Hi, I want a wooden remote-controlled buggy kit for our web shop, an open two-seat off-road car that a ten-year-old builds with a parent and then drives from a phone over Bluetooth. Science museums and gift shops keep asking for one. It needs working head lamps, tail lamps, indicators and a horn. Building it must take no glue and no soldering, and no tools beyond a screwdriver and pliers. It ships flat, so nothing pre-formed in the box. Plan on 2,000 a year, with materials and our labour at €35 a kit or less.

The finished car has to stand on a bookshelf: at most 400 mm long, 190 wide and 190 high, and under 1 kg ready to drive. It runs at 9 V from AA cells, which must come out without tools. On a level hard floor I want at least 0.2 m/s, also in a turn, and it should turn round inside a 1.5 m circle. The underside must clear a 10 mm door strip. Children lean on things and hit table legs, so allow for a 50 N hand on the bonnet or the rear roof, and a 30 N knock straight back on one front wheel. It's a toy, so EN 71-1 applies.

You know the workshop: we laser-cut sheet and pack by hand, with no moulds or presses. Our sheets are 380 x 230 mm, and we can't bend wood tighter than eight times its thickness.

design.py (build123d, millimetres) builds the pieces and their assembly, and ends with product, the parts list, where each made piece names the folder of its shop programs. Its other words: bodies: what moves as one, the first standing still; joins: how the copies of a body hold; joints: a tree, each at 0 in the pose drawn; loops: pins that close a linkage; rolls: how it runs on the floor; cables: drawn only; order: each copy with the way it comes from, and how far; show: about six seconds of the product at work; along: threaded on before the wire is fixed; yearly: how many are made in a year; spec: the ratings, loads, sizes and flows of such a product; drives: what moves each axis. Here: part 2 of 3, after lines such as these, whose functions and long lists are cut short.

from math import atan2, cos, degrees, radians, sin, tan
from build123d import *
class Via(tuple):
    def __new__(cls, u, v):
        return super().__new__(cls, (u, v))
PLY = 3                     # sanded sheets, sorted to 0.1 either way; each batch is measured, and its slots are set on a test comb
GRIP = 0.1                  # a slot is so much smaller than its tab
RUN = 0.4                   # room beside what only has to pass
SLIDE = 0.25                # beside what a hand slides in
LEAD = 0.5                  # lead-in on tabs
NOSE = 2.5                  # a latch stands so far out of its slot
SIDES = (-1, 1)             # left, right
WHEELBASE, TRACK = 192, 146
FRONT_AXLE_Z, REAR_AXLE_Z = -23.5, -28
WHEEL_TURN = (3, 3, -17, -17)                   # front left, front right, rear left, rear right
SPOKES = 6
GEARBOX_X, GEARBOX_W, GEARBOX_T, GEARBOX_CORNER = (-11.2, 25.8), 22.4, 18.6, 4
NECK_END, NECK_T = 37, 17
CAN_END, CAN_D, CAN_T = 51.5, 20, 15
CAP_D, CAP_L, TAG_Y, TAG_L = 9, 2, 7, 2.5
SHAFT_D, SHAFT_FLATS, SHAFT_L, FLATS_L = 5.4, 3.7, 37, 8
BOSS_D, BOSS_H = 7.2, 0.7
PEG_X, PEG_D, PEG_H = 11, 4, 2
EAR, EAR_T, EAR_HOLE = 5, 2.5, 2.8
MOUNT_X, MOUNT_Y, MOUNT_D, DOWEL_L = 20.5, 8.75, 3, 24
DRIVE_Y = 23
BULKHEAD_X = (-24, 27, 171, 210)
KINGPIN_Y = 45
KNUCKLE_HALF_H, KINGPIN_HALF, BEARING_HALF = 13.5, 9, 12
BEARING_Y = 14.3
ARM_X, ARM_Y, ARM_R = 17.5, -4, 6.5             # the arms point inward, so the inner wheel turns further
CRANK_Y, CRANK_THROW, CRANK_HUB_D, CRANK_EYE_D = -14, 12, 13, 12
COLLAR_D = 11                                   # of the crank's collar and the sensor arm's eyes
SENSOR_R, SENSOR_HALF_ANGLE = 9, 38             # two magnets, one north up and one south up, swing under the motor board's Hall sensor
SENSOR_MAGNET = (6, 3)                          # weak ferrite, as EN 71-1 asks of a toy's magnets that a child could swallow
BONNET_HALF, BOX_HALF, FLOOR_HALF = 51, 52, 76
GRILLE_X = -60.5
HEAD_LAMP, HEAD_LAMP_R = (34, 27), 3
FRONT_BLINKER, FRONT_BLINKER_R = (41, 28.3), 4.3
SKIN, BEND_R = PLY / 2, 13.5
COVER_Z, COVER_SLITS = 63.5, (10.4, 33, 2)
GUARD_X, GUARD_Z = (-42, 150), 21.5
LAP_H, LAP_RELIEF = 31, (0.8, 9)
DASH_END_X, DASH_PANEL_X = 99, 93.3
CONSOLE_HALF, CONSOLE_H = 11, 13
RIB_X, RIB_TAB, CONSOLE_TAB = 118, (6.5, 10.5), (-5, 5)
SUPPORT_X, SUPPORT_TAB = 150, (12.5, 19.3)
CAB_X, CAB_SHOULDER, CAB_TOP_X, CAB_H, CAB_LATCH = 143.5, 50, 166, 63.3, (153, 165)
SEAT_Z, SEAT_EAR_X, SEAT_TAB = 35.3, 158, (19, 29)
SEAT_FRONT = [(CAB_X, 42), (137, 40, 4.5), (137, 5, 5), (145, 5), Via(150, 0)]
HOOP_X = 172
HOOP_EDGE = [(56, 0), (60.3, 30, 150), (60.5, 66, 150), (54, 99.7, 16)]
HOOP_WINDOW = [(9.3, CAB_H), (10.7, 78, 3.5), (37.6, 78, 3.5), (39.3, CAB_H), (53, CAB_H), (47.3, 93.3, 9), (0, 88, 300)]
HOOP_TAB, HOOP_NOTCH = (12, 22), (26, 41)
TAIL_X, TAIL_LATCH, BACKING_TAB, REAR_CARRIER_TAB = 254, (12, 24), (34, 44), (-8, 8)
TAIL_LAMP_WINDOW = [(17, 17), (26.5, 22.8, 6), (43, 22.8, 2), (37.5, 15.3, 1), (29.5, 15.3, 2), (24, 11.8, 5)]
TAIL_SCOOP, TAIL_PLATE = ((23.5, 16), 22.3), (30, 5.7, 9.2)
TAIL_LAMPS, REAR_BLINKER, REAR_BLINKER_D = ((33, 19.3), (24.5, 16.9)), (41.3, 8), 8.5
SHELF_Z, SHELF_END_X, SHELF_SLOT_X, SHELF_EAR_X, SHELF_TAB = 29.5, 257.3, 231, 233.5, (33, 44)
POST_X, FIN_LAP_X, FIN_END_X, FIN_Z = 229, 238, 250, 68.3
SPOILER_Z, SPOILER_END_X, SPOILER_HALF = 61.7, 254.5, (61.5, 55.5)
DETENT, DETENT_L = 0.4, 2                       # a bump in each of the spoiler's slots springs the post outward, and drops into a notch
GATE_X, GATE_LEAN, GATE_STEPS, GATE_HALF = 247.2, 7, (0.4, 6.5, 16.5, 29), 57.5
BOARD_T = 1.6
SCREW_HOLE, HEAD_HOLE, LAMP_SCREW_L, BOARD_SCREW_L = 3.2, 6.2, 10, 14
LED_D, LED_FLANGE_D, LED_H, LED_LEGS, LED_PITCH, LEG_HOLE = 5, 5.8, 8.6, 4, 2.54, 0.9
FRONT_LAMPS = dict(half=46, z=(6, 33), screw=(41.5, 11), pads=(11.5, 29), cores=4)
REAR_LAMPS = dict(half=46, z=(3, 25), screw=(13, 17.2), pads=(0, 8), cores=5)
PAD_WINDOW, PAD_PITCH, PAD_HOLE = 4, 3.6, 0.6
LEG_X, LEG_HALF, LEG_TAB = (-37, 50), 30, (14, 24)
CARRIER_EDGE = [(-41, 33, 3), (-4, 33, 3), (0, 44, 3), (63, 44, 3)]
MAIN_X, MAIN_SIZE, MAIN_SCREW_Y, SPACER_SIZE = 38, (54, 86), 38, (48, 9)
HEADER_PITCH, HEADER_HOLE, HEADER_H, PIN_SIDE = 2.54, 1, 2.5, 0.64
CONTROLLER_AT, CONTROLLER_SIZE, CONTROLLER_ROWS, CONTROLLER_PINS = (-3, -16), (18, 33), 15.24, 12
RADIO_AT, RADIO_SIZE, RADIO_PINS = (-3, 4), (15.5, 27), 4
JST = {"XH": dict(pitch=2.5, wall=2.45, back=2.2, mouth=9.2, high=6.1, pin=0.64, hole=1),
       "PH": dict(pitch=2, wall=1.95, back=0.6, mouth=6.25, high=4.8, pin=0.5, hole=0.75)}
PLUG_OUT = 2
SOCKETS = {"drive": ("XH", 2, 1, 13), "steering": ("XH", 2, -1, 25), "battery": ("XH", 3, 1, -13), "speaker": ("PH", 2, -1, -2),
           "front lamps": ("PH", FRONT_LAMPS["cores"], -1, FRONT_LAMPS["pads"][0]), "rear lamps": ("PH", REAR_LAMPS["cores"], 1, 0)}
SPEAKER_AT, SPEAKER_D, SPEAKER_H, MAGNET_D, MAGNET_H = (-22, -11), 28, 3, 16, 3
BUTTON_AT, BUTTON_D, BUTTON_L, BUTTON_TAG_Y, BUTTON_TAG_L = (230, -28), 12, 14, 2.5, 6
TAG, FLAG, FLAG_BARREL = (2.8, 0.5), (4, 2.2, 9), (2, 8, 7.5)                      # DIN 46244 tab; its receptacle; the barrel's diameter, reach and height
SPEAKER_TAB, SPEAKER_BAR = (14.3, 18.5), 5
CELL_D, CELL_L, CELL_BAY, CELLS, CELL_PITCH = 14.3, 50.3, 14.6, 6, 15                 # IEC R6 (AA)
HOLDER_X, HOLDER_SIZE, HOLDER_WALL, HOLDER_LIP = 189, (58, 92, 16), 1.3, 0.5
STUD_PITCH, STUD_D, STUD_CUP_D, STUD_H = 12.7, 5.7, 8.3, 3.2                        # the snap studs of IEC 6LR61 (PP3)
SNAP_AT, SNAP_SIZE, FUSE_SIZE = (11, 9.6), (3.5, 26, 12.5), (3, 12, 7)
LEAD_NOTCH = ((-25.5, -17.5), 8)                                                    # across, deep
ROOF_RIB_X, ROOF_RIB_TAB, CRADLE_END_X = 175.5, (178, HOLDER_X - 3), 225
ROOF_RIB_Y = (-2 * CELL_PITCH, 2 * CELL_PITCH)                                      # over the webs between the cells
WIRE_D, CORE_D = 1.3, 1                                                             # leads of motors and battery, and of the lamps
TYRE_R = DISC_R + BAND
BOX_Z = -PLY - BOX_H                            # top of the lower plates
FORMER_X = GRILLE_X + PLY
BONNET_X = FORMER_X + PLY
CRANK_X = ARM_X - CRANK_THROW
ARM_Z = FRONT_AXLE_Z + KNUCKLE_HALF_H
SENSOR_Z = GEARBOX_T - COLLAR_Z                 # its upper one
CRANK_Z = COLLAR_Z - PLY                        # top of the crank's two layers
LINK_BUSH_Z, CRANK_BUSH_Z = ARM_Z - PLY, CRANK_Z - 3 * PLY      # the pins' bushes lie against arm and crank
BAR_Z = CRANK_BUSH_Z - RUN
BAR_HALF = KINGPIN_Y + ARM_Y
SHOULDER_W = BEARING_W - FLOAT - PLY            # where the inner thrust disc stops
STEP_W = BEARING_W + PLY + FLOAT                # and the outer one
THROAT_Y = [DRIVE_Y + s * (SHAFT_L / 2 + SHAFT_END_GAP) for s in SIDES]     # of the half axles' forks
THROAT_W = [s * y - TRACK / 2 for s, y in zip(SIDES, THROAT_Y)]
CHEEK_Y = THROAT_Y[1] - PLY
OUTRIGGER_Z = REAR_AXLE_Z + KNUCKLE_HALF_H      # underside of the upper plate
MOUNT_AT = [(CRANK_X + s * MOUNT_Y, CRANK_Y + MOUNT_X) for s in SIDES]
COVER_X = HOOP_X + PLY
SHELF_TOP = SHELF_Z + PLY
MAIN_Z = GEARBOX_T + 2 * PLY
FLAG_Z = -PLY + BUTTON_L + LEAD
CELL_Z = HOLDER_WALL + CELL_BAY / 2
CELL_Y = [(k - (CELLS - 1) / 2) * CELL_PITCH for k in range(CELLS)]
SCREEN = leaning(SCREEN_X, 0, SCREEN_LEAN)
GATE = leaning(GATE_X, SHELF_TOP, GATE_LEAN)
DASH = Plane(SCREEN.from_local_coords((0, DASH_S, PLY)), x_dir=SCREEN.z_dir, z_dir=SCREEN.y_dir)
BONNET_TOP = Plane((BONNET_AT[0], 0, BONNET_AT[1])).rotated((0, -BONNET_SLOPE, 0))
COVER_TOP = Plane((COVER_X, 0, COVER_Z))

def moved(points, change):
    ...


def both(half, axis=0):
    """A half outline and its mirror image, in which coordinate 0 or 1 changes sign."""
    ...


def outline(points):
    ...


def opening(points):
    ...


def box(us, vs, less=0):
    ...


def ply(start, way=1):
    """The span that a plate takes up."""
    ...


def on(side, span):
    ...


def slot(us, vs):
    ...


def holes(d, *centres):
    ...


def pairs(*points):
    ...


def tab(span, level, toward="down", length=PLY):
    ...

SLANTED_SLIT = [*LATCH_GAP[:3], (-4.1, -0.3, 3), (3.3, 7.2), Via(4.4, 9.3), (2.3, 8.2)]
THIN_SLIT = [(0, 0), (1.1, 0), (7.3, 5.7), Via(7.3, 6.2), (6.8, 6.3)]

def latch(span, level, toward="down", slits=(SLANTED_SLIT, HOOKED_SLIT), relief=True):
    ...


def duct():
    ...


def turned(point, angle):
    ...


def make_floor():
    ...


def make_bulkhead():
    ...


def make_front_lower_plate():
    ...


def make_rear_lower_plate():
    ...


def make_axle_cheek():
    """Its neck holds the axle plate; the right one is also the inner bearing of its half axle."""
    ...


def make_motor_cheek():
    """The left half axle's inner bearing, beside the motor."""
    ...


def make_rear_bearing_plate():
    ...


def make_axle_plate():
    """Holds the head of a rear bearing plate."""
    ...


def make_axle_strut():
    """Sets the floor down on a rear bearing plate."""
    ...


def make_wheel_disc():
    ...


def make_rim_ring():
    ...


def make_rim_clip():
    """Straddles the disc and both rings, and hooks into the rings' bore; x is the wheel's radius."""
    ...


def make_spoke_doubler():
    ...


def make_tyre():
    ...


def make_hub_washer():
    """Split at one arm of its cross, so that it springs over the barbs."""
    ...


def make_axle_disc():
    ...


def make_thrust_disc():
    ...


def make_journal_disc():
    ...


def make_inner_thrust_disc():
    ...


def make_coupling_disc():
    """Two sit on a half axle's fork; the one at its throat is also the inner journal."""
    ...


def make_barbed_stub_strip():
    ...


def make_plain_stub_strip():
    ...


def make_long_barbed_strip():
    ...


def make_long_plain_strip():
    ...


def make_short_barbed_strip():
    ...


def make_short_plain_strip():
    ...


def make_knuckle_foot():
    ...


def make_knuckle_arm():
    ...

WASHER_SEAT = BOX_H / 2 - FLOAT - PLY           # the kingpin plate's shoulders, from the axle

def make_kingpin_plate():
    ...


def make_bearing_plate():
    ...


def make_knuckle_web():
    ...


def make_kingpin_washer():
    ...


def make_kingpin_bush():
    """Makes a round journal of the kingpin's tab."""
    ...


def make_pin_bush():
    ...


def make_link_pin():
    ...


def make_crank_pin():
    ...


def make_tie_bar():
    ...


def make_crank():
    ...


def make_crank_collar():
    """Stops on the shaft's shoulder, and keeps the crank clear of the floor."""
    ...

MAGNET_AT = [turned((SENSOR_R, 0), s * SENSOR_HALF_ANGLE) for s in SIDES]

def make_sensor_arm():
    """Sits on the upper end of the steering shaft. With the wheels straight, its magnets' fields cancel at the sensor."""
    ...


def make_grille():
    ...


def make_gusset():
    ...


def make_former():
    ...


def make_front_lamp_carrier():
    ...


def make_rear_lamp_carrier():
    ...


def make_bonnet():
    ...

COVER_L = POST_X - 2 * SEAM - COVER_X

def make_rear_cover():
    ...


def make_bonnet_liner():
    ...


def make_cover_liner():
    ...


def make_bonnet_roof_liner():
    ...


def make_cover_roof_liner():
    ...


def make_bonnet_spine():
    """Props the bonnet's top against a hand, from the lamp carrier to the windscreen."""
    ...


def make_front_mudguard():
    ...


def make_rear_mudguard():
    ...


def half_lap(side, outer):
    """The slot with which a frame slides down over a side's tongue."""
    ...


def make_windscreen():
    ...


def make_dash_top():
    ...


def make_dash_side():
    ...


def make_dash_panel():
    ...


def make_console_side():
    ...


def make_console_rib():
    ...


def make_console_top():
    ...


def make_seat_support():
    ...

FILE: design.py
def make_cab_side():
    with BuildPart() as part:
        with BuildSketch():
            outline([(CAB_X, 0), (COVER_X, 0), (COVER_X, LAP_H), (HOOP_X, LAP_H), (HOOP_X, CAB_H), (CAB_TOP_X, CAB_H),
                     Via(CAB_X + 9.5, CAB_H - 3.5), (CAB_X, CAB_SHOULDER)])
            latch(CAB_LATCH, 0, slits=(SLANTED_SLIT, THIN_SLIT))
            slot((CAB_X - 1, SEAT_EAR_X), ply(SEAT_Z))
            slot(ply(SUPPORT_X), SUPPORT_TAB)
        extrude(amount=PLY)
    return part.part


def make_seat():
    inner = BOX_HALF - PLY
    with BuildPart() as part:
        with BuildSketch():
            outline(both([(HOOP_X, inner), (SEAT_EAR_X - GRIP / 2, inner), (SEAT_EAR_X - GRIP / 2, BOX_HALF), (CAB_X, BOX_HALF), *SEAT_FRONT], 1))
            for s in SIDES:
                tab(on(s, SEAT_TAB), HOOP_X, "right")
        extrude(amount=PLY)
    return part.part


def make_roll_hoop():
    """The hoop, both seat backs and the wall behind them are one plate."""
    with BuildPart() as part:
        with BuildSketch():
            outline(both(HOOP_EDGE))
            opening(both(HOOP_WINDOW))
            duct()
            for s in SIDES:
                tab(on(s, HOOP_TAB), 0)
                half_lap(s, BOX_HALF)
                slot(on(s, SEAT_TAB), ply(SEAT_Z))
                slot(on(s, SHELF_TAB), ply(SHELF_Z))
                opening(box(on(s, HOOP_NOTCH), (0, NOSE + LEAD)))       # clears a bulkhead's latch
        extrude(amount=PLY)
    return part.part


# ---- Tail

TAIL_HALF = BOX_HALF - PLY - SLIDE


def make_tail_panel():
    (mouth, bottom), scoop_z = TAIL_SCOOP
    with BuildPart() as part:
        with BuildSketch():
            outline(both([(TAIL_HALF, 0), (TAIL_HALF, SHELF_Z), (mouth, SHELF_Z), (bottom, scoop_z, 6)]))
            for s in SIDES:
                latch(on(s, TAIL_LATCH), 0)
                opening(moved(TAIL_LAMP_WINDOW, lambda y, z: (s * y, z)))
            holes(REAR_BLINKER_D, *pairs(REAR_BLINKER))
            with Locations((0, TAIL_PLATE[2])):
                SlotOverall(*TAIL_PLATE[:2], mode=Mode.SUBTRACT)
        extrude(amount=PLY)
    return part.part


def make_tail_backing():
    with BuildPart() as part:
        with BuildSketch():
            outline(box((-TAIL_HALF, TAIL_HALF), (0, SHELF_Z)))
            for s in SIDES:
                tab(on(s, BACKING_TAB), 0)
            holes(LED_D + RUN, *pairs(*TAIL_LAMPS, REAR_BLINKER))
            holes(HEAD_HOLE, *pairs(REAR_LAMPS["screw"]))
        extrude(amount=PLY)
    return part.part


def battery_openings():
    """Slots for the roof ribs, and a notch that slides over the battery's leads."""
    for y in ROOF_RIB_Y:
        slot(ROOF_RIB_TAB, ply(y - PLY / 2))
    (left, right), end = LEAD_NOTCH[0], COVER_X + LEAD_NOTCH[1]
    opening([(COVER_X - 1, left), (end, left, 3), (end, right, 3), (COVER_X - 1, right)])


def make_shelf():
    """Carries the battery holder; its rear edge is the ledge across the tail."""
    with BuildPart() as part:
        with BuildSketch():
            outline(both([(COVER_X, TAIL_HALF), (SHELF_EAR_X, TAIL_HALF), (SHELF_EAR_X, BOX_HALF), (SHELF_END_X, BOX_HALF)], 1))
            for s in SIDES:
                tab(on(s, SHELF_TAB), COVER_X, "left")
            battery_openings()
        extrude(amount=PLY)
    return part.part


def make_roof_rib():
    """Keeps the battery holder down, and passes a hand's load from the rear cover's top to it."""
    under, top, end = HOLDER_SIZE[2] + RUN, COVER_Z - PLY - RUN - SHELF_TOP, COVER_X + COVER_L
    with BuildPart() as part:
        with BuildSketch():
            outline([(ROOF_RIB_X, PLY), (HOLDER_X, PLY), (HOLDER_X, under), (end - 5, under), (end, under + 2), (end, top, 1), (ROOF_RIB_X, top, 2)])
            tab(ROOF_RIB_TAB, PLY, length=2 * PLY)
        extrude(amount=PLY)
    return part.part


def make_battery_cradle():
    """Lies on the shelf and guides the holder, which slides freely and is shut in by the tail gate."""
    half = HOLDER_SIZE[1] / 2 + SLIDE
    with BuildPart() as part:
        with BuildSketch():
            outline(both([(COVER_X, TAIL_HALF), (CRADLE_END_X, TAIL_HALF), (CRADLE_END_X, half + 1), (CRADLE_END_X - 5, half), (HOLDER_X, half)], 1))
            battery_openings()
        extrude(amount=PLY)
    return part.part


def make_tail_gate():
    foot, seat, ear, top = GATE_STEPS
    with BuildPart() as part:
        with BuildSketch():
            outline(both([(TAIL_HALF, foot), (TAIL_HALF, seat), (BOX_HALF, seat), (BOX_HALF, ear), (GATE_HALF, ear, 4.5), (GATE_HALF, top, 4)]))
        extrude(amount=PLY)
    return part.part


def make_spoiler():
    """Slides on to the posts from behind, and shuts in the gate."""
    post, inner, outer = BOX_HALF - PLY, TAIL_HALF, BOX_HALF + DETENT + SLIDE / 2
    bump = [(POST_X + DETENT_L, inner), (POST_X + DETENT_L / 2 + GRIP, post + DETENT), (POST_X + DETENT_L / 2 - GRIP, post + DETENT), (POST_X, inner)]
    with BuildPart() as part:
        with BuildSketch():
            outline(both([(POST_X, BOX_HALF + 2), Via((POST_X + SPOILER_END_X) / 2, SPOILER_HALF[0]), (SPOILER_END_X, SPOILER_HALF[1])], 1))
            for s in SIDES:
                opening(moved([(POST_X - 1, inner), (POST_X - 1, outer), (FIN_LAP_X, outer), (FIN_LAP_X, inner), *bump], lambda x, y: (x, s * y)))
        extrude(amount=PLY)
    return part.part


# ---- Under the bonnet

def make_carrier_leg():
    with BuildPart() as part:
        with BuildSketch():
            outline(box((-LEG_HALF, LEG_HALF), (0, GEARBOX_T)))
            for s in SIDES:
                tab(on(s, LEG_TAB), 0)
                tab(on(s, LEG_TAB), GEARBOX_T, "up")
        extrude(amount=PLY)
    return part.part


def make_board_carrier():
    """Carries motor board and speaker, and holds the steering gearmotor down on the floor."""
    with BuildPart() as part:
        with BuildSketch():
            outline(both(CARRIER_EDGE, 1))
            for s in SIDES:
                for x in LEG_X:
                    slot(ply(x), on(s, LEG_TAB))
                holes(SCREW_HOLE, (MAIN_X, s * MAIN_SCREW_Y))
                slot(ply(SPEAKER_AT[0] - PLY / 2), [SPEAKER_AT[1] + y for y in on(s, SPEAKER_TAB)])
            holes(MOUNT_D - GRIP, *MOUNT_AT)
            swept, hub = SENSOR_R + COLLAR_D / 2 + 1, CRANK_HUB_D / 2 + 1           # room for the sensor arm
            with Locations((CRANK_X, CRANK_Y)):
                opening(both([Via(swept, 0), (0, swept), (-hub, swept, 5)], 1))
            holes(MAGNET_D + RUN, SPEAKER_AT)
        extrude(amount=PLY)
    return part.part


def make_speaker_bridge():
    """Holds the speaker down by its rim."""
    inner, outer = SPEAKER_TAB
    with BuildPart() as part:
        with BuildSketch():
            outline(both([(inner, SPEAKER_H), (inner, 0), (outer + LEAD, 0), (outer + LEAD, SPEAKER_H + SPEAKER_BAR, 4)]))
            for s in SIDES:
                tab(on(s, SPEAKER_TAB), 0)
        extrude(amount=PLY)
    return part.part


def make_board_spacer():
    with BuildPart() as part:
        with BuildSketch():
            SlotOverall(*SPACER_SIZE)
            holes(SCREW_HOLE, (0, 0))
        extrude(amount=PLY)
    return part.part


# ---- Circuit boards, drawn bare

def row(count, pitch):
    return [(k - (count - 1) / 2) * pitch for k in range(count)]


def controller_pins():
    """Down the first row and back up the second."""
    ys = row(CONTROLLER_PINS, HEADER_PITCH)
    return [(s * CONTROLLER_ROWS / 2, s * y) for s in SIDES for y in ys]


def radio_pins():
    return [(x, 0) for x in row(RADIO_PINS, HEADER_PITCH)]


def socket_pins(name):
    """On the motor board."""
    series, poles, edge, y = SOCKETS[name]
    return [(edge * (MAIN_SIZE[0] / 2 - JST[series]["mouth"]), y + v) for v in row(poles, JST[series]["pitch"])]


def socket_place(name):
    """With the socket's mouth along its own +x."""
    _, _, edge, y = SOCKETS[name]
    return Pos(socket_pins(name)[0][0], y, BOARD_T) * Rot(0, 0, 90 - 90 * edge)


def make_motor_board():
    with BuildPart() as part:
        with BuildSketch():
            RectangleRounded(*MAIN_SIZE, 2)
            holes(SCREW_HOLE, *((0, s * MAIN_SCREW_Y) for s in SIDES))
            with Locations(CONTROLLER_AT):
                holes(HEADER_HOLE, *controller_pins())
            with Locations(RADIO_AT):
                holes(HEADER_HOLE, *radio_pins())
            for name, (series, *_) in SOCKETS.items():
                holes(JST[series]["hole"], *socket_pins(name))
        extrude(amount=BOARD_T)
    return part.part


def lamp_board(board, lamps):
    """The LEDs stand on its underside, the resistors and the lead on its top."""
    with BuildPart() as part:
        with BuildSketch():
            with Locations((0, sum(board["z"]) / 2)):
                RectangleRounded(2 * board["half"], board["z"][1] - board["z"][0], 2)
            holes(SCREW_HOLE, *pairs(board["screw"]))
            with Locations(*pairs(*lamps)):
                holes(LEG_HOLE, *((x, 0) for x in row(2, LED_PITCH)))
            with Locations(board["pads"]):
                holes(PAD_HOLE, *((x, 0) for x in row(board["cores"], PAD_PITCH)))
        extrude(amount=BOARD_T)
    return part.part


def make_front_lamp_board():
    return lamp_board(FRONT_LAMPS, (HEAD_LAMP, FRONT_BLINKER))


def make_rear_lamp_board():
    return lamp_board(REAR_LAMPS, (*TAIL_LAMPS, REAR_BLINKER))


# ---- Bought parts

def flatted(d, across, x0, x1):
    """A round body along x with two flats."""
    with BuildPart() as part:
        with BuildSketch(Plane.YZ.offset(x0)):
            Circle(d / 2)
            Rectangle(d, across, mode=Mode.INTERSECT)
        extrude(amount=x1 - x0)
    return part.part


def make_gearbox():
    neck = flatted(GEARBOX_W, NECK_T, GEARBOX_X[1], NECK_END)
    with BuildPart() as part:
        with BuildSketch():
            outline(both([(GEARBOX_X[0], GEARBOX_W / 2, GEARBOX_CORNER), (GEARBOX_X[1], GEARBOX_W / 2)], 1))
            holes(MOUNT_D, *((MOUNT_X, s * MOUNT_Y) for s in SIDES))
        extrude(amount=GEARBOX_T / 2, both=True)
        add(neck)
        with BuildSketch():
            outline(both([(GEARBOX_X[0] - EAR, EAR / 2, 1), (GEARBOX_X[0], EAR / 2)], 1))
            holes(EAR_HOLE, (GEARBOX_X[0] - EAR / 2, 0))
        extrude(amount=EAR_T / 2, both=True)
        Cylinder(BOSS_D / 2, GEARBOX_T + 2 * BOSS_H)
        with Locations((PEG_X, 0, -GEARBOX_T / 2 - PEG_H / 2)):
            Cylinder(PEG_D / 2, PEG_H)
        Cylinder(SHAFT_D / 2 + 0.05, SHAFT_L, mode=Mode.SUBTRACT)
    return part.part


def make_motor():
    can = flatted(CAN_D, CAN_T, NECK_END, CAN_END)
    with BuildPart() as part:
        add(can)
        with BuildSketch(Plane.YZ.offset(CAN_END)):
            Circle(CAP_D / 2)
        extrude(amount=CAP_L)
        with Locations(*((CAN_END + TAG_L / 2, s * TAG_Y) for s in SIDES)):
            Box(TAG_L, 0.5, 2)
    return part.part


def make_output_shaft():
    with BuildPart() as part:
        Cylinder(SHAFT_D / 2, SHAFT_L)
        with Locations(*((0, a * (SHAFT_FLATS + SHAFT_D) / 2, b * (SHAFT_L - FLATS_L) / 2) for a in SIDES for b in SIDES)):
            Box(SHAFT_D, SHAFT_D, FLATS_L, mode=Mode.SUBTRACT)
    return part.part


UP = (Align.CENTER, Align.CENTER, Align.MIN)
DOWN = (Align.CENTER, Align.CENTER, Align.MAX)


def make_led():
    with BuildPart() as part:
        with BuildSketch(Plane.XZ):
            outline([(0, 0), (LED_FLANGE_D / 2, 0), (LED_FLANGE_D / 2, 1), (LED_D / 2, 1), (LED_D / 2, LED_H, LED_D / 2), (0, LED_H)])
        revolve(axis=Axis.Z)
        with Locations(*((x, 0) for x in row(2, LED_PITCH))):
            Box(0.5, 0.5, LED_LEGS, align=DOWN)
    return part.part


def header(pins):
    """Pin strips that stand on z = 0 and reach through the motor board."""
    with Locations(*pins):
        Box(HEADER_PITCH, HEADER_PITCH, HEADER_H, align=UP)
        Box(PIN_SIDE, PIN_SIDE, PLY, align=DOWN)


def make_controller():
    with BuildPart() as part:
        with Locations((0, 0, HEADER_H)):
            Box(*CONTROLLER_SIZE, BOARD_T, align=UP)
        header(controller_pins())
        with Locations((0, 0, HEADER_H + BOARD_T)):
            Box(7, 7, 1.2, rotation=(0, 0, 45), align=UP)               # processor
            with Locations((0, 11.5)):
                Box(5, 4, 1.8, align=UP)                                # reset key
    return part.part


def make_radio():
    with BuildPart() as part:
        with Locations((0, (RADIO_SIZE[1] - HEADER_PITCH) / 2, HEADER_H)):
            Box(*RADIO_SIZE, BOARD_T, align=UP)
            with Locations((0, 2, BOARD_T)):
                Box(13.5, 18.5, 1.8, align=UP)                          # radio module
        header(radio_pins())
    return part.part


def plug_body(size, poles, less):
    """The plug's section, with its key on top."""
    half, top = (poles - 1) * size["pitch"] / 2 + size["wall"] - 0.8, size["high"]
    outline(box((-half, half), (0.8, top - 1.2), less))
    outline(box((-1.5, 1.5), (top - 2, top - 0.6), less))


def socket(name):
    series, poles, *_ = SOCKETS[name]
    size = JST[series]
    back, mouth, high, pin = (size[key] for key in ("back", "mouth", "high", "pin"))
    with BuildPart() as part:
        with Locations(((back + mouth) / 2, 0)):
            Box(mouth - back, (poles - 1) * size["pitch"] + 2 * size["wall"], high, align=UP)
        with BuildSketch(Plane.YZ.offset(back + 1)):
            plug_body(size, poles, 0)
        extrude(amount=mouth, mode=Mode.SUBTRACT)
        with Locations(*((0, y, high / 2) for y in row(poles, size["pitch"]))):
            Box(pin, pin, high / 2 + PLY, align=DOWN)
            with Locations((back / 2, 0)):
                Box(back + pin, pin, pin, align=DOWN)
    return part.part


def plug(name):
    series, poles, *_ = SOCKETS[name]
    size = JST[series]
    with BuildPart() as part:
        with BuildSketch(Plane.YZ.offset(size["back"] + 1)):
            plug_body(size, poles, -GRIP)
        extrude(amount=size["mouth"] - size["back"] - 1 + PLUG_OUT)
    return part.part


def make_speaker():
    with BuildPart() as part:
        with BuildSketch(Plane.XZ):
            outline([(0, -MAGNET_H), (MAGNET_D / 2, -MAGNET_H), (MAGNET_D / 2, 0), (SPEAKER_D / 2, 0), (SPEAKER_D / 2, SPEAKER_H),
                     (SPEAKER_D / 2 - 1.5, SPEAKER_H), (MAGNET_D / 3, 1), Via(MAGNET_D / 6, 1.9), (0, 2.2)])
        revolve(axis=Axis.Z)
        with Locations((SPEAKER_D / 2 + 1, 0, SPEAKER_H)):
            Box(4, 7, 1, align=DOWN)                                    # solder tags
    return part.part


def make_power_button():
    """Snaps into a 12 mm hole of a 3 mm panel, whose outer face is z = 0."""
    r = BUTTON_D / 2 - 0.05
    with BuildPart() as part:
        with BuildSketch(Plane.XZ):
            outline([(0, -5), (4.5, -5, 1), (4.5, -2), (7.5, -2, 1), (7.5, 0), (r, 0), (r, BUTTON_L), (0, BUTTON_L)])
        revolve(axis=Axis.Z)
        with BuildSketch(Plane.XZ):
            outline(both([(r + LEAD, PLY + GRIP), (r - LEAD, 3 * PLY)]))
        extrude(amount=1.5, both=True)
        with Locations(*((0, s * BUTTON_TAG_Y, BUTTON_L) for s in SIDES)):
            Box(*TAG, BUTTON_TAG_L, align=UP)
    return part.part


def make_receptacle():
    """A flag terminal that is crimped on its lead and pushed over a tag."""
    d, reach, height = FLAG_BARREL
    with BuildPart() as part:
        Box(*FLAG, align=UP)
        with BuildSketch(Plane.YZ):
            with Locations((0, height)):
                Circle(d / 2)
        extrude(amount=-reach)
        Box(TAG[0] - 0.04, TAG[1] - 0.04, BUTTON_TAG_L, align=UP, mode=Mode.SUBTRACT)
    return part.part


def snap_studs(side):
    """A stud and a sprung cup, so that the snap goes on one way round only."""
    with Locations((side * STUD_PITCH / 2, 0)):
        Circle(STUD_D / 2)
    with Locations((-side * STUD_PITCH / 2, 0)):
        Circle(STUD_CUP_D / 2)
        Circle((STUD_D - GRIP / 2) / 2, mode=Mode.SUBTRACT)


def make_battery_snap():
    with BuildPart() as part:
        with BuildSketch(Plane.YZ):
            RectangleRounded(*SNAP_SIZE[1:], 2)
        extrude(amount=-SNAP_SIZE[0])
        with BuildSketch(Plane.YZ):
            snap_studs(1)
        extrude(amount=STUD_H)
    return part.part


def make_battery_fuse():
    """A flat resettable fuse in a shrunk sleeve, on the snap's plus tag."""
    with BuildPart() as part:
        Box(*FUSE_SIZE)
        fillet(part.edges().filter_by(Axis.Y), 1)
    return part.part


def make_magnet():
    with BuildPart() as part:
        Cylinder(SENSOR_MAGNET[0] / 2, SENSOR_MAGNET[1], align=UP)
    return part.part


def make_dowel_pin():
    with BuildPart() as part:
        Cylinder(MOUNT_D / 2, DOWEL_L, align=UP)
        chamfer(part.edges().filter_by(GeomType.CIRCLE), 0.3)
    return part.part


def make_battery_holder():
    """Six troughs whose lips hold the cells, each between a spring and a stud."""
    length, width, height = HOLDER_SIZE
    with BuildPart() as part:
        Box(length, width, height, align=UP)
        with BuildSketch(Plane.YZ):
            with Locations(*((y, CELL_Z) for y in CELL_Y)):
                Circle(CELL_BAY / 2)
                Rectangle(CELL_D - 2 * HOLDER_LIP, height, align=(Align.CENTER, Align.MIN))
        extrude(amount=length / 2 - HOLDER_WALL, both=True, mode=Mode.SUBTRACT)
        for s in SIDES:
            with BuildSketch(Plane.YZ.offset(s * CELL_L / 2)):
                with Locations(*((y, CELL_Z) for y in CELL_Y)):
                    Circle(3)
            extrude(amount=s * (length - CELL_L) / 2)
        with BuildSketch(Plane.YZ.offset(-length / 2)):
            with Locations(SNAP_AT):
                snap_studs(-1)
        extrude(amount=-STUD_H)
    return part.part


def make_cell():
    with BuildPart() as part:
        Cylinder(CELL_D / 2, CELL_L - 1.2, align=UP)
        chamfer(part.edges().filter_by(GeomType.CIRCLE), 0.4)
        Cylinder(2.55, CELL_L, align=UP)
    return part.part


def screw(length):
    with BuildPart() as part:
        with BuildSketch(Plane.XZ):
            outline([(0, -length), (1.15, -length), (1.5, 0.35 - length), (1.5, 0), (2.8, 0), (2.8, 2.4, 1.3), (0, 2.4)])
        revolve(axis=Axis.Z)
        with BuildSketch(Plane.XY.offset(2.4)):
            for turn in (0, 90):
                Rectangle(2.8, 0.7, rotation=turn)
        extrude(amount=-1.4, mode=Mode.SUBTRACT)
    return part.part


def make_lock_nut():
    with BuildPart() as part:
        with BuildSketch():
            RegularPolygon(5.5 / 2, 6, major_radius=False)
        extrude(amount=2.4)
        with Locations((0, 0, 2.4)):
            Cone(2.6, 2.2, 1.6, align=UP)
        Cylinder(1.5, 4, align=UP, mode=Mode.SUBTRACT)
    return part.part


# ---- Places. The rear axle lies lower in the body than the front one, so the car stands nose down.

RAKE = degrees(atan2(FRONT_AXLE_Z - REAR_AXLE_Z, WHEELBASE))
STANCE = Pos(0, 0, TYRE_R) * Rot(0, -RAKE, 0) * Pos(0, 0, -FRONT_AXLE_Z)


def flat(x=0, y=0, z=0, side=1):
    """A level plate with its underside at z; turned over on the left side."""
    return STANCE * (Pos(x, y, z) if side > 0 else Pos(x, y, z + PLY) * Rot(180, 0, 0))


def across(x, y=0, z=0, way=1):
    """A plate across the car, from x toward the tail, or toward the nose."""
    return STANCE * Plane((x, y, z), x_dir=(0, way, 0), z_dir=(way, 0, 0)).location


def along(side, outer, x=0, z=0, thickness=PLY):
    """An upright plate along the car, with its outer face so far from the middle."""
    return STANCE * Pos(x, side * outer + thickness * (side < 0), z) * Plane.XZ.location


WHEEL_AT = [(x, s, z) for x, z in ((0, FRONT_AXLE_Z), (WHEELBASE, REAR_AXLE_Z)) for s in SIDES]
WHEELS = [STANCE * Plane((x, s * TRACK / 2, z), x_dir=(1, 0, 0), z_dir=(0, s, 0)).location * Rot(0, 0, -s * turn) for (x, s, z), turn in zip(WHEEL_AT, WHEEL_TURN)]
PLAIN_STRIP = Plane((0, -PLY / 2, 0), x_dir=(0, 0, 1), z_dir=(0, 1, 0)).location
BARBED_STRIP = Rot(0, 0, 90) * PLAIN_STRIP
CLIP = Plane.XZ.offset(-PLY / 2).location
SPACERS_W = [(-2.5 * PLY, -1.5 * PLY)] * 2 + [(-2.5 * PLY,)] * 2       # at the rear, the spoke doubler is the second
DRIVE_UNIT = STANCE * Plane((WHEELBASE, DRIVE_Y, REAR_AXLE_Z), x_dir=(0, 0, 1), z_dir=(0, 1, 0)).location
STEERING_UNIT = flat(CRANK_X, CRANK_Y, GEARBOX_T / 2) * Rot(0, 0, 90)
PIN_AT = [(ARM_X, s * BAR_HALF) for s in SIDES] + [(ARM_X, CRANK_Y)]
MAIN = flat(MAIN_X, 0, MAIN_Z)
FRONT_BOARD, REAR_BOARD = across(BONNET_X + PLY), across(TAIL_X - 2 * PLY, way=-1)
OVER = Rot(0, 180, 0)
LAMP_SCREWS = [board * Pos(*at) for board, lamps in ((FRONT_BOARD, FRONT_LAMPS), (REAR_BOARD, REAR_LAMPS)) for at in pairs(lamps["screw"])]
MAIN_SCREWS = [MAIN * Pos(0, s * MAIN_SCREW_Y) for s in SIDES]
HOLDER = flat(HOLDER_X + HOLDER_SIZE[0] / 2, 0, SHELF_TOP)
SNAP = flat(HOLDER_X - STUD_H, SNAP_AT[0], SHELF_TOP + SNAP_AT[1])
FUSE_AT = (HOLDER_X - STUD_H - SNAP_SIZE[0] / 2, SNAP_AT[0] - (SNAP_SIZE[1] + FUSE_SIZE[1]) / 2, SHELF_TOP + SNAP_AT[1] + 1.5)
SENSOR_ARM = flat(CRANK_X, CRANK_Y, SENSOR_Z)
SOCKET_AT = {name: MAIN * socket_place(name) for name in SOCKETS}


def copies(piece, places):
    return [place * piece for place in places]


if __name__ == "__main__":
    led = make_led()
    assembly = Compound(children=[
        flat(z=-PLY) * make_floor(),  # Floor-1

        *copies(make_bulkhead(), [across(x, z=FRONT_AXLE_Z) for x in BULKHEAD_X]),  # Bulkhead
        *copies(make_front_lower_plate(), [flat(0, 0, BOX_Z - PLY, s) for s in SIDES]),  # Front lower plate
        *copies(make_rear_lower_plate(), [flat(WHEELBASE, 0, BOX_Z - PLY, s) for s in SIDES]),  # Rear lower plate
        *copies(make_axle_cheek(), [along(s, CHEEK_Y + PLY, WHEELBASE, REAR_AXLE_Z) for s in SIDES]),  # Axle cheek
        along(1, THROAT_Y[0] + PLY, WHEELBASE, REAR_AXLE_Z) * make_motor_cheek(),  # Motor cheek-1
        *copies(make_rear_bearing_plate(), [along(s, KINGPIN_Y + BEARING_Y + PLY, WHEELBASE, REAR_AXLE_Z) for s in SIDES]),  # Rear bearing plate
        *copies(make_axle_plate(), [flat(WHEELBASE, 0, OUTRIGGER_Z, s) for s in SIDES]),  # Axle plate
        *copies(make_axle_strut(), [across(WHEELBASE - s * PLY / 2, way=s) for s in SIDES]),  # Axle strut
        *copies(make_gearbox(), [DRIVE_UNIT, STEERING_UNIT]),  # Gearbox
        *copies(make_motor(), [DRIVE_UNIT, STEERING_UNIT]),  # Motor
        *copies(make_output_shaft(), [DRIVE_UNIT * Rot(0, 0, 90 - WHEEL_TURN[2]), STEERING_UNIT * Rot(0, 0, -90)]),  # Output shaft
        *copies(make_wheel_disc(), [w * Pos(0, 0, -PLY / 2) for w in WHEELS]),  # Wheel disc
        *copies(make_rim_ring(), [w * Pos(0, 0, (s - 0.5) * PLY) for w in WHEELS for s in SIDES]),  # Rim ring
        *copies(make_rim_clip(), [w * Rot(0, 0, 360 * k / SPOKES) * CLIP for w in WHEELS for k in range(SPOKES)]),  # Rim clip
        *copies(make_tyre(), [w * Pos(0, 0, -PLY / 2) for w in WHEELS]),  # Tyre
        *copies(make_hub_washer(), [w * Pos(0, 0, PLY / 2) for w in WHEELS]),  # Hub washer
        *copies(make_spoke_doubler(), [w * Pos(0, 0, -1.5 * PLY) for w in WHEELS[2:]]),  # Spoke doubler
        *copies(make_axle_disc(), [w * Pos(0, 0, z) for w, stack in zip(WHEELS, SPACERS_W) for z in stack]),  # Axle disc
        *copies(make_inner_thrust_disc(), [w * Pos(0, 0, SHOULDER_W) for w in WHEELS]),  # Inner thrust disc
        *copies(make_journal_disc(), [w * Pos(0, 0, SHOULDER_W + PLY) for w in WHEELS]),  # Journal disc
        *copies(make_thrust_disc(), [w * Pos(0, 0, STEP_W) for w in WHEELS]),  # Thrust disc
        *copies(make_coupling_disc(), [w * Pos(0, 0, end - k * PLY) for w, end in zip(WHEELS[2:], THROAT_W) for k in (2, 1)]),  # Coupling disc
        *copies(make_barbed_stub_strip(), [w * BARBED_STRIP for w in WHEELS[:2]]),  # Barbed stub strip
        *copies(make_plain_stub_strip(), [w * PLAIN_STRIP for w in WHEELS[:2]]),  # Plain stub strip
        WHEELS[2] * BARBED_STRIP * make_long_barbed_strip(),  # Long barbed strip-1
        WHEELS[2] * PLAIN_STRIP * make_long_plain_strip(),  # Long plain strip-1
        WHEELS[3] * BARBED_STRIP * make_short_barbed_strip(),  # Short barbed strip-1
        WHEELS[3] * PLAIN_STRIP * make_short_plain_strip(),  # Short plain strip-1
        *copies(make_knuckle_foot(), [flat(0, s * KINGPIN_Y, FRONT_AXLE_Z - KNUCKLE_HALF_H - PLY, s) for s in SIDES]),  # Knuckle foot
        *copies(make_knuckle_arm(), [flat(0, s * KINGPIN_Y, ARM_Z, s) for s in SIDES]),  # Knuckle arm
        *copies(make_kingpin_plate(), [along(s, KINGPIN_Y + PLY / 2, 0, FRONT_AXLE_Z) for s in SIDES]),  # Kingpin plate
        *copies(make_bearing_plate(), [along(s, KINGPIN_Y + BEARING_Y + PLY, 0, FRONT_AXLE_Z) for s in SIDES]),  # Bearing plate
        *copies(make_knuckle_web(), [across(BEARING_HALF + PLY * (s < 0), s * KINGPIN_Y, FRONT_AXLE_Z, s) for s in SIDES]),  # Knuckle web
        *copies(make_kingpin_washer(), [flat(0, s * KINGPIN_Y, FRONT_AXLE_Z + z) for s in SIDES for z in (-WASHER_SEAT - PLY, WASHER_SEAT)]),  # Kingpin washer
        *copies(make_kingpin_bush(), [flat(0, s * KINGPIN_Y, FRONT_AXLE_Z + z) for s in SIDES for z in (-WASHER_SEAT - 2 * PLY, WASHER_SEAT + PLY)]),  # Kingpin bush
        flat(ARM_X, 0, BAR_Z) * make_tie_bar(),  # Tie bar-1
        *copies(make_pin_bush(), [flat(x, y, z) for (x, y), z in zip(PIN_AT, (LINK_BUSH_Z, LINK_BUSH_Z, CRANK_BUSH_Z))]),  # Pin bush
        *copies(make_link_pin(), [along(1, y + PLY / 2, x, BAR_Z) for x, y in PIN_AT[:2]]),  # Link pin
        along(1, CRANK_Y + PLY / 2, ARM_X, BAR_Z) * make_crank_pin(),  # Crank pin-1
        *copies(make_crank(), [flat(CRANK_X, CRANK_Y, CRANK_Z - k * PLY) for k in (1, 2)]),  # Crank
        flat(CRANK_X, CRANK_Y, CRANK_Z) * make_crank_collar(),  # Crank collar-1
        SENSOR_ARM * make_sensor_arm(),  # Sensor arm-1
        *copies(make_magnet(), [SENSOR_ARM * Pos(*at) for at in MAGNET_AT]),  # Magnet
        *copies(make_dowel_pin(), [flat(*at, -PLY) for at in MOUNT_AT]),  # Dowel pin
        across(GRILLE_X) * make_grille(),  # Grille-1
        along(1, PLY / 2, GRILLE_X) * make_gusset(),  # Gusset-1
        across(FORMER_X) * make_former(),  # Former-1
        across(BONNET_X) * make_front_lamp_carrier(),  # Front lamp carrier-1
        STANCE * make_bonnet(),  # Bonnet-1
        *copies(make_bonnet_liner(), [along(s, BONNET_HALF - SKIN, thickness=PLY - SKIN) for s in SIDES]),  # Bonnet liner
        STANCE * BONNET_TOP.offset(-PLY).location * make_bonnet_roof_liner(),  # Bonnet roof liner-1
        along(1, PLY / 2) * make_bonnet_spine(),  # Bonnet spine-1
        *copies(make_front_mudguard(), [flat(GUARD_X[0], s * BONNET_HALF, GUARD_Z, s) for s in SIDES]),  # Front mudguard
        STANCE * SCREEN.location * make_windscreen(),  # Windscreen-1
        STANCE * DASH.location * make_dash_top(),  # Dash top-1
        *copies(make_dash_side(), [along(s, BONNET_HALF) for s in SIDES]),  # Dash side
        across(DASH_PANEL_X) * make_dash_panel(),  # Dash panel-1
        *copies(make_console_side(), [along(s, CONSOLE_HALF) for s in SIDES]),  # Console side
        across(RIB_X) * make_console_rib(),  # Console rib-1
        flat(z=CONSOLE_H) * make_console_top(),  # Console top-1
        across(SUPPORT_X) * make_seat_support(),  # Seat support-1
        *copies(make_cab_side(), [along(s, BOX_HALF) for s in SIDES]),  # Cab side
        flat(z=SEAT_Z) * make_seat(),  # Seat-1
        across(COVER_X, way=-1) * make_roll_hoop(),  # Roll hoop-1
        STANCE * make_rear_cover(),  # Rear cover-1
        *copies(make_cover_liner(), [along(s, BOX_HALF - SKIN, thickness=PLY - SKIN) for s in SIDES]),  # Cover liner
        STANCE * COVER_TOP.offset(-PLY).location * make_cover_roof_liner(),  # Cover roof liner-1
        *copies(make_rear_mudguard(), [flat(GUARD_X[1], s * BOX_HALF, GUARD_Z, s) for s in SIDES]),  # Rear mudguard
        across(TAIL_X) * make_tail_panel(),  # Tail panel-1
        across(TAIL_X - PLY) * make_tail_backing(),  # Tail backing-1
        across(TAIL_X - PLY, way=-1) * make_rear_lamp_carrier(),  # Rear lamp carrier-1
        flat(z=SHELF_Z) * make_shelf(),  # Shelf-1
        *copies(make_roof_rib(), [along(1, y + PLY / 2, z=SHELF_TOP) for y in ROOF_RIB_Y]),  # Roof rib
        flat(z=SHELF_TOP) * make_battery_cradle(),  # Battery cradle-1
        STANCE * GATE.location * make_tail_gate(),  # Tail gate-1
        flat(z=SPOILER_Z) * make_spoiler(),  # Spoiler-1
        *copies(make_carrier_leg(), [across(x) for x in LEG_X]),  # Carrier leg
        flat(z=GEARBOX_T) * make_board_carrier(),  # Board carrier-1
        *copies(make_board_spacer(), [at * Pos(0, 0, -PLY) for at in MAIN_SCREWS]),  # Board spacer
        MAIN * make_motor_board(),  # Motor board-1
        MAIN * Pos(*CONTROLLER_AT, BOARD_T) * make_controller(),  # Controller-1
        MAIN * Pos(*RADIO_AT, BOARD_T) * make_radio(),  # Radio-1
        *copies(socket("drive"), [SOCKET_AT["drive"], SOCKET_AT["steering"]]),  # Two-way socket
        SOCKET_AT["battery"] * socket("battery"),  # Three-way socket-1
        SOCKET_AT["speaker"] * socket("speaker"),  # Speaker socket-1
        SOCKET_AT["front lamps"] * socket("front lamps"),  # Four-way socket-1
        SOCKET_AT["rear lamps"] * socket("rear lamps"),  # Five-way socket-1
        *copies(plug("drive"), [SOCKET_AT["drive"], SOCKET_AT["steering"]]),  # Two-way plug
        SOCKET_AT["battery"] * plug("battery"),  # Three-way plug-1
        SOCKET_AT["speaker"] * plug("speaker"),  # Speaker plug-1
        SOCKET_AT["front lamps"] * plug("front lamps"),  # Four-way plug-1
        SOCKET_AT["rear lamps"] * plug("rear lamps"),  # Five-way plug-1
        FRONT_BOARD * make_front_lamp_board(),  # Front lamp board-1
        REAR_BOARD * make_rear_lamp_board(),  # Rear lamp board-1
        *copies(led, [FRONT_BOARD * Pos(*at) * OVER for at in pairs(HEAD_LAMP)]),  # White LED
        *copies(led, [board * Pos(*at) * OVER for board, lamp in ((FRONT_BOARD, FRONT_BLINKER), (REAR_BOARD, REAR_BLINKER)) for at in pairs(lamp)]),  # Amber LED
        *copies(led, [REAR_BOARD * Pos(*at) * OVER for at in pairs(*TAIL_LAMPS)]),  # Red LED
        *copies(screw(LAMP_SCREW_L), [at * Pos(0, 0, -PLY) * OVER for at in LAMP_SCREWS]),  # Lamp screw
        *copies(screw(BOARD_SCREW_L), [at * Pos(0, 0, BOARD_T) for at in MAIN_SCREWS]),  # Board screw
        *copies(make_lock_nut(), [at * Pos(0, 0, BOARD_T) for at in LAMP_SCREWS] + [at * Pos(0, 0, -2 * PLY) * OVER for at in MAIN_SCREWS]),  # Lock nut
        flat(*SPEAKER_AT, GEARBOX_T + PLY) * Rot(0, 0, 30) * make_speaker(),  # Speaker-1
        across(SPEAKER_AT[0] - PLY / 2, SPEAKER_AT[1], GEARBOX_T + PLY) * make_speaker_bridge(),  # Speaker bridge-1
        flat(*BUTTON_AT, -PLY) * make_power_button(),  # Power button-1
        *copies(make_receptacle(), [flat(BUTTON_AT[0], BUTTON_AT[1] + s * BUTTON_TAG_Y, FLAG_Z) for s in SIDES]),  # Receptacle
        HOLDER * make_battery_holder(),  # Battery holder-1
        SNAP * make_battery_snap(),  # Battery snap-1
        flat(*FUSE_AT) * make_battery_fuse(),  # Battery fuse-1
        *copies(make_cell(), [HOLDER * Pos(0, y, CELL_Z) * Rot(0, 90 * (-1) ** (k + 1), 0) * Pos(0, 0, -CELL_L / 2) for k, y in enumerate(CELL_Y)]),  # Cell
    ])


# ---- The product

def at(x, y, z):
    """A point of the body, as the car stands."""
    return [round(v, 3) for v in (STANCE * Pos(x, y, z)).position]


def way(x, y, z):
    return [round(v, 6) for v in Vector(x, y, z).normalized().rotate(Axis.Y, -RAKE)]


def some(name, first, count=1):
    return [f"{name}-{first + k}" for k in range(count)]


def put(names, direction=None, travel=30):
    names = [names] if isinstance(names, str) else list(names)
    return {"put": names, "from": way(*direction), "travel": travel} if direction else {"put": names}


def group(name, *steps):
    return {"group": name, "steps": list(steps)}


def joined(kind, names, others):
    names, others = ([n] if isinstance(n, str) else n for n in (names, others))
    return [[a, b, kind] for a in names for b in others]


ABOVE, BELOW, AHEAD, BEHIND = (0, 0, 1), (0, 0, -1), (-1, 0, 0), (1, 0, 0)
SIDE_NAMES = ("left", "right")
STRIPS = [("Barbed stub strip-1", "Plain stub strip-1"), ("Barbed stub strip-2", "Plain stub strip-2"),
          ("Long barbed strip-1", "Long plain strip-1"), ("Short barbed strip-1", "Short plain strip-1")]
DISCS = [some("Axle disc", 1, 2), some("Axle disc", 3, 2), ["Axle disc-5", "Spoke doubler-1"], ["Axle disc-6", "Spoke doubler-2"]]
ON_CROSS = [[f"Inner thrust disc-{k + 1}", f"Journal disc-{k + 1}", f"Thrust disc-{k + 1}", *DISCS[k]] for k in range(4)]


def wheel_pieces(k):
    return [f"Wheel disc-{k + 1}", *some("Rim ring", 2 * k + 1, 2), *some("Rim clip", SPOKES * k + 1, SPOKES), f"Tyre-{k + 1}", f"Hub washer-{k + 1}", *STRIPS[k], *ON_CROSS[k]]


def wheel_joins(k):
    barbed, plain = STRIPS[k]
    clips = some("Rim clip", SPOKES * k + 1, SPOKES)
    # The clips also sit tight in the disc's notches, which key the rings to it; the tyre grips by its own stretch of a quarter
    return [*joined("snap", clips, some("Rim ring", 2 * k + 1, 2)), [f"Tyre-{k + 1}", f"Wheel disc-{k + 1}", "press"], [plain, barbed, "press"],
            *joined("press", [*ON_CROSS[k], f"Wheel disc-{k + 1}"], plain), [f"Hub washer-{k + 1}", barbed, "snap"]]


def wheel_steps(k):
    s, turn = WHEEL_AT[k][1], WHEEL_TURN[k]
    radial = [radians(turn - s * 360 * n / SPOKES) for n in range(SPOKES)]
    return group(f"wheel {k + 1}", put(f"Wheel disc-{k + 1}"), put(f"Rim ring-{2 * k + 1}", (0, -s, 0), 10), put(f"Rim ring-{2 * k + 2}", (0, s, 0), 10),
                 *(put(f"Rim clip-{SPOKES * k + n + 1}", (cos(a), 0, sin(a)), 22) for n, a in enumerate(radial)),
                 {"put": [f"Tyre-{k + 1}"], "in_place": "wound"})         # it is stretched over the rim


def knuckle_pieces(k):
    return [f"{name}-{k + 1}" for name in ("Knuckle foot", "Knuckle arm", "Kingpin plate", "Bearing plate", "Knuckle web", "Link pin", "Pin bush")] + [
        copy for name in ("Kingpin washer", "Kingpin bush") for copy in some(name, 2 * k + 1, 2)]


def knuckle_joins(k):
    foot, arm, kingpin, bearing, web, pin, bush, *discs = knuckle_pieces(k)
    return [*joined("press", [kingpin, bearing, web], [foot, arm]), *joined("press", discs, kingpin), [pin, arm, "snap"], [pin, bush, "press"]]


def cross_steps(k, bearing, travel):
    """An axle cross with its discs, round its bearing plate. The builder rubs candle wax on every face that runs or slides."""
    inner, journal, *outer = ON_CROSS[k]
    return [put(STRIPS[k][0]), *(put(name, (0, WHEEL_AT[k][1], 0), travel) for name in (STRIPS[k][1], inner, journal, bearing, *outer))]


def corner_steps(k):
    """A front wheel on its stub axle, in its knuckle."""
    foot, arm, kingpin, bearing, web, _, _, lower, upper, lower_bush, upper_bush = knuckle_pieces(k)
    out = (0, SIDES[k], 0)
    return group(f"{SIDE_NAMES[k]} corner", *cross_steps(k, bearing, 35), put(foot, BELOW), put(kingpin, ABOVE, 55), put(web, ABOVE, 40), put(arm, ABOVE),
                 put(lower, BELOW), put(lower_bush, BELOW), put(upper, ABOVE), put(upper_bush, ABOVE), put(f"@wheel {k + 1}", out), put(f"Hub washer-{k + 1}", out))


def half_axle_steps(k):
    """A rear wheel on its half axle, in its two bearings."""
    out, inward = (0, SIDES[k], 0), (0, -SIDES[k], 0)
    from_inside = [f"Axle cheek-{k + 1}", f"Coupling disc-{2 * k + 2}", f"Coupling disc-{2 * k + 1}", *["Motor cheek-1"] * (k == 0)]
    return group(f"{SIDE_NAMES[k]} half axle", *cross_steps(k + 2, f"Rear bearing plate-{k + 1}", 100), *(put(name, inward, 60) for name in from_inside),
                 put(f"Axle plate-{k + 1}", ABOVE), put(f"Axle strut-{k + 1}", ABOVE), put(f"@wheel {k + 3}", out), put(f"Hub washer-{k + 3}", out))


FRONT_LEDS, REAR_LEDS = [*some("White LED", 1, 2), *some("Amber LED", 1, 2)], [*some("Amber LED", 3, 2), *some("Red LED", 1, 4)]
SOCKET_NAMES = [*some("Two-way socket", 1, 2), "Three-way socket-1", "Speaker socket-1", "Four-way socket-1", "Five-way socket-1"]
LINERS = {"Bonnet-1": ["Bonnet roof liner-1", *some("Bonnet liner", 1, 2)], "Rear cover-1": ["Cover roof liner-1", *some("Cover liner", 1, 2)]}
PLUG_NAMES = [name.replace("socket", "plug") for name in SOCKET_NAMES]


def lamp_steps(end, leds, first_screw, inward):
    outward = [-v for v in inward]
    return group(f"{end.lower()} lamps", put(f"{end} lamp board-1"), put(leds, outward, 15), put(f"{end} lamp carrier-1", outward, 20),
                 put(some("Lamp screw", first_screw, 2), outward, 20), put(some("Lock nut", first_screw, 2), inward, 15))


def lead(d, colour, *corners):
    """A lead on the frame that runs through these corners, rounded to four diameters or more."""
    points, r = [Vector(c) for c in corners], 4 * d
    legs = [(b - a).normalized() for a, b in zip(points, points[1:])]
    run = [(points[0], legs[0])]
    for corner, before, after in zip(points[1:], legs, legs[1:]):
        cut = max(r * tan(radians(before.get_angle(after)) / 2), 2)
        run += [(corner - before * cut, before), (corner + after * cut, after)]
    run.append((points[-1], legs[-1]))
    return {"d": d, "finish": f"{colour} plastic", "through": [["frame", at(*p), way(*t)] for p, t in run]}


def plug_end(name, pole=0):
    """Where a lead leaves its plug; poles count in half pitches from its middle."""
    series, _, edge, y = SOCKETS[name]
    return MAIN_X + edge * (MAIN_SIZE[0] / 2 + PLUG_OUT), y + pole * JST[series]["pitch"] / 2, MAIN_Z + BOARD_T + JST[series]["high"] / 2


def to_the_tail(name, pole, y, z, drop=79):
    """From a plug down inside the dash, to the y and z at which the lead then runs through the console to behind the seats."""
    x0, y0, z0 = plug_end(name, pole)
    return [(x0, y0, z0), (drop, y0, z0), (drop + 1, y, z)]


FLAG_ENDS = [(BUTTON_AT[0] - FLAG_BARREL[1], BUTTON_AT[1] + s * BUTTON_TAG_Y, FLAG_Z + FLAG_BARREL[2]) for s in SIDES]
DRIVE_TAG_Z = REAR_AXLE_Z + CAN_END + TAG_L - 1
STEERING_TAG_Y = CRANK_Y + CAN_END + TAG_L
SNAP_ENDS = {"red": (FUSE_AT[0], FUSE_AT[1] - FUSE_SIZE[1] / 2, FUSE_AT[2]), "black": (FUSE_AT[0], FUSE_AT[1] + FUSE_SIZE[1] / 2, SHELF_TOP + 2 * PLY)}
DROP_X, DROP_Y = COVER_X + LEAD_NOTCH[1] / 2, sum(LEAD_NOTCH[0]) / 2
LOOP_X, LOOP_Y, LOOP_Z = 226, (-42, -14), (23, 7)


def from_the_snap(colour, side):
    """Down through the shelf and round a loop, which pays out the 65 mm that bring the snap out at the tail."""
    start, y = SNAP_ENDS[colour], DROP_Y + side * WIRE_D
    return [start, (DROP_X, y, start[2]), (DROP_X, y, LOOP_Z[0]), *((LOOP_X, LOOP_Y[side > 0], z) for z in LOOP_Z)]


SPEAKER_TAGS = [(SPEAKER_AT[0] + x, SPEAKER_AT[1] + y, GEARBOX_T + PLY + SPEAKER_H) for x, y in (turned((SPEAKER_D / 2 + 3, 2 * s), 30) for s in SIDES)]

PLYWOOD_PIECES = [
    "Floor", "Bulkhead", "Front lower plate", "Rear lower plate", "Axle cheek", "Motor cheek", "Wheel disc", "Rim ring", "Rim clip", "Hub washer", "Spoke doubler",
    "Axle disc", "Thrust disc", "Coupling disc", "Barbed stub strip", "Plain stub strip", "Long barbed strip", "Long plain strip", "Short barbed strip",
    "Short plain strip", "Knuckle foot", "Knuckle arm", "Kingpin plate", "Bearing plate", "Knuckle web", "Kingpin washer", "Tie bar", "Pin bush", "Link pin",
    "Crank pin", "Crank", "Grille", "Gusset", "Former", "Front lamp carrier", "Bonnet", "Front mudguard", "Windscreen", "Dash top", "Dash side",
    "Dash panel", "Console side", "Console rib", "Console top", "Seat support", "Cab side", "Seat", "Roll hoop", "Rear cover", "Rear mudguard",
    "Tail panel", "Tail backing", "Rear lamp carrier", "Shelf", "Battery cradle", "Tail gate", "Spoiler", "Carrier leg", "Board carrier", "Board spacer",
    "Speaker bridge", "Bonnet spine", "Roof rib", "Rear bearing plate", "Axle plate", "Axle strut", "Inner thrust disc", "Journal disc", "Kingpin bush",
    "Crank collar", "Sensor arm", "Bonnet liner", "Bonnet roof liner", "Cover liner", "Cover roof liner"]
GEARMOTOR = "TT gear motor 1:120, 6 V 1.2 A at stall, 80 rpm, double shaft"
PEAK_TORQUE = 0.155
SNAP_LEAD = "PP3 battery snap lead with a resettable fuse, 1.6 A 16 V, in its plus core"


def made(name, material, finish):
    return {"folder": name.lower().replace(" ", "_"), "material": material, "finish": finish}


def bought(name, material, finish, grams):
    return {"bought": name, "material": material, "finish": finish, "grams": grams}


product = {
    "name": "EcoBot Buggy, plywood kit car with Bluetooth control",
    "yearly": 2000,
    "pieces": {
        **{name: made(name, "plywood", "plywood") for name in PLYWOOD_PIECES},
        **{name: made(name, "FR4", "green plastic") for name in ("Motor board", "Front lamp board", "Rear lamp board")},
        "Gearbox": bought(GEARMOTOR, "ABS", "#f2cf1d plastic", 12),
        "Motor": bought(GEARMOTOR, "steel", "zinc steel", 16),
        "Output shaft": bought(GEARMOTOR, "acetal (POM)", "white plastic", 2),
        "Tyre": bought("rubber band 3 x 2, 60 across before stretching", "rubber NR", "#f5c814 rubber", 1.4),
        "Controller": bought("Arduino Pro Mini controller module 5 V 16 MHz", "FR4", "#1c4fa0 plastic", 4),
        "Radio": bought("HM-11 Bluetooth LE serial module on a 5 V carrier, 15 mA", "FR4", "#1c4fa0 plastic", 3),
        "Two-way socket": bought("JST S2B-XH-A socket 3 A", "PA6", "white plastic", 0.4),
        "Three-way socket": bought("JST S3B-XH-A socket 3 A", "PA6", "white plastic", 0.6),
        "Speaker socket": bought("JST S2B-PH-K socket 2 A", "PA6", "white plastic", 0.2),
        "Four-way socket": bought("JST S4B-PH-K socket 2 A", "PA6", "white plastic", 0.3),
        "Five-way socket": bought("JST S5B-PH-K socket 2 A", "PA6", "white plastic", 0.4),
        "Two-way plug": bought("JST XHP-2 keyed plug 3 A", "PA6", "white plastic", 0.3),
        "Three-way plug": bought("JST XHP-3 keyed plug 3 A", "PA6", "white plastic", 0.4),
        "Speaker plug": bought("JST PHR-2 keyed plug 2 A", "PA6", "white plastic", 0.2),
        "Four-way plug": bought("JST PHR-4 keyed plug 2 A", "PA6", "white plastic", 0.3),
        "Five-way plug": bought("JST PHR-5 keyed plug 2 A", "PA6", "white plastic", 0.4),
        "White LED": {"bought": "LED 5", "finish": "clear"},
        "Amber LED": {"bought": "LED 5", "finish": "#ffb000 plastic"},
        "Red LED": {"bought": "LED 5", "finish": "#d8141e plastic"},
        "Lamp screw": {"bought": f"ISO7045 M3x{LAMP_SCREW_L}"},
        "Board screw": {"bought": f"ISO7045 M3x{BOARD_SCREW_L}"},
        "Lock nut": {"bought": "ISO10511 M3"},
        "Dowel pin": {"bought": f"ISO2338 {MOUNT_D}x{DOWEL_L}"},
        "Magnet": bought("ferrite disc magnet Y10T, {} x {}".format(*SENSOR_MAGNET), "ferrite", "blackened steel", 0.4),
        "Speaker": bought("speaker 28 mm 32 ohm 0.5 W", "steel", "black plastic", 6),
        "Power button": bought("latching push button switch 12 V 3 A, snap-in for a 12 mm hole", "PA6", "red plastic", 4),
        "Receptacle": bought("flag receptacle terminal 2.8 x 0.5, tinned, 8 A", "brass C260", "tin", 0.3),
        "Battery holder": bought("battery holder 6 x AA in series, 9 V, with spring contacts and PP3 snap studs", "PP", "black plastic", 28),
        "Battery snap": bought(SNAP_LEAD, "PP", "black plastic", 2),
        "Battery fuse": bought(SNAP_LEAD, "PVC", "red plastic", 0.6),
        "Cell": {"bought": "CELL AA", "grams": 23},
    },
    "bodies": {
        "frame": ["Floor-1"],
        "rear axle": ["Output shaft-1", *some("Coupling disc", 1, 4), *wheel_pieces(2), *wheel_pieces(3)],
        "crank": ["Output shaft-2", "Crank collar-1", *some("Crank", 1, 2), "Crank pin-1", "Pin bush-3", "Sensor arm-1", *some("Magnet", 1, 2)],
        "tie bar": ["Tie bar-1"],
        **{f"{side} knuckle": knuckle_pieces(k) for k, side in enumerate(SIDE_NAMES)},
        **{f"{side} front wheel": wheel_pieces(k) for k, side in enumerate(SIDE_NAMES)},
    },
    "joins": [
        *(join for k in range(4) for join in wheel_joins(k)),
        *(join for k in range(2) for join in knuckle_joins(k)),
        *joined("press", some("Coupling disc", 1, 2), STRIPS[2]), *joined("press", some("Coupling disc", 3, 2), STRIPS[3]),
        *joined("press", ["Crank collar-1", *some("Crank", 1, 2), "Sensor arm-1"], "Output shaft-2"), *joined("press", some("Magnet", 1, 2), "Sensor arm-1"),
        ["Crank pin-1", "Crank-1", "snap"], *joined("press", "Crank pin-1", ["Crank-2", "Pin bush-3"]),
        *joined("snap", [*some("Bulkhead", 1, 4), "Motor cheek-1", *some("Dash side", 1, 2), *some("Cab side", 1, 2), "Rear cover-1", "Tail panel-1", "Power button-1"], "Floor-1"),
        *joined("press", [*some("Axle cheek", 1, 2), *some("Axle strut", 1, 2), *some("Carrier leg", 1, 2), *some("Console side", 1, 2), *some("Dowel pin", 1, 2),
                          "Gearbox-2", "Grille-1", "Gusset-1", "Former-1", "Front lamp carrier-1", "Bonnet-1", "Roll hoop-1", "Tail backing-1", "Rear lamp carrier-1"], "Floor-1"),
        *joined("snap", some("Front lower plate", 1, 2), some("Bulkhead", 1, 2)),
        *joined("snap", some("Rear lower plate", 1, 2), some("Bulkhead", 3, 2)),
        *([f"{upright}-{n}", f"{level}-{n}", "press"] for n in (1, 2) for upright in ("Axle cheek", "Rear bearing plate") for level in ("Rear lower plate", "Axle plate")),
        *([f"Axle strut-{n}", f"Axle plate-{n}", "press"] for n in (1, 2)),
        *(join for skin, liners in LINERS.items() for join in joined("glue", liners, skin)),
        ["Gusset-1", "Grille-1", "press"], ["Bonnet roof liner-1", "Former-1", "press"], *joined("snap", "Spoiler-1", some("Cover liner", 1, 2)),
        *([f"{guard}-{n}", f"{side}-{n}", "snap"] for n in (1, 2) for guard, side in (("Front mudguard", "Bonnet liner"), ("Rear mudguard", "Cover liner"))),
        *joined("press", ["Dash panel-1", "Dash top-1"], some("Dash side", 1, 2)), *joined("press", ["Dash top-1", "Bonnet spine-1"], "Windscreen-1"),
        *joined("press", "Console rib-1", some("Console side", 1, 2)), *joined("press", "Console top-1", ["Dash panel-1", "Seat support-1"]),
        *joined("press", "Seat support-1", some("Cab side", 1, 2)),
        *joined("press", ["Seat-1", "Shelf-1"], "Roll hoop-1"),
        *joined("press", some("Roof rib", 1, 2), ["Battery cradle-1", "Shelf-1"]),
        *joined("snap", "Battery holder-1", some("Cell", 1, CELLS)), ["Battery snap-1", "Battery holder-1", "press"], ["Battery fuse-1", "Battery snap-1", "solder"],
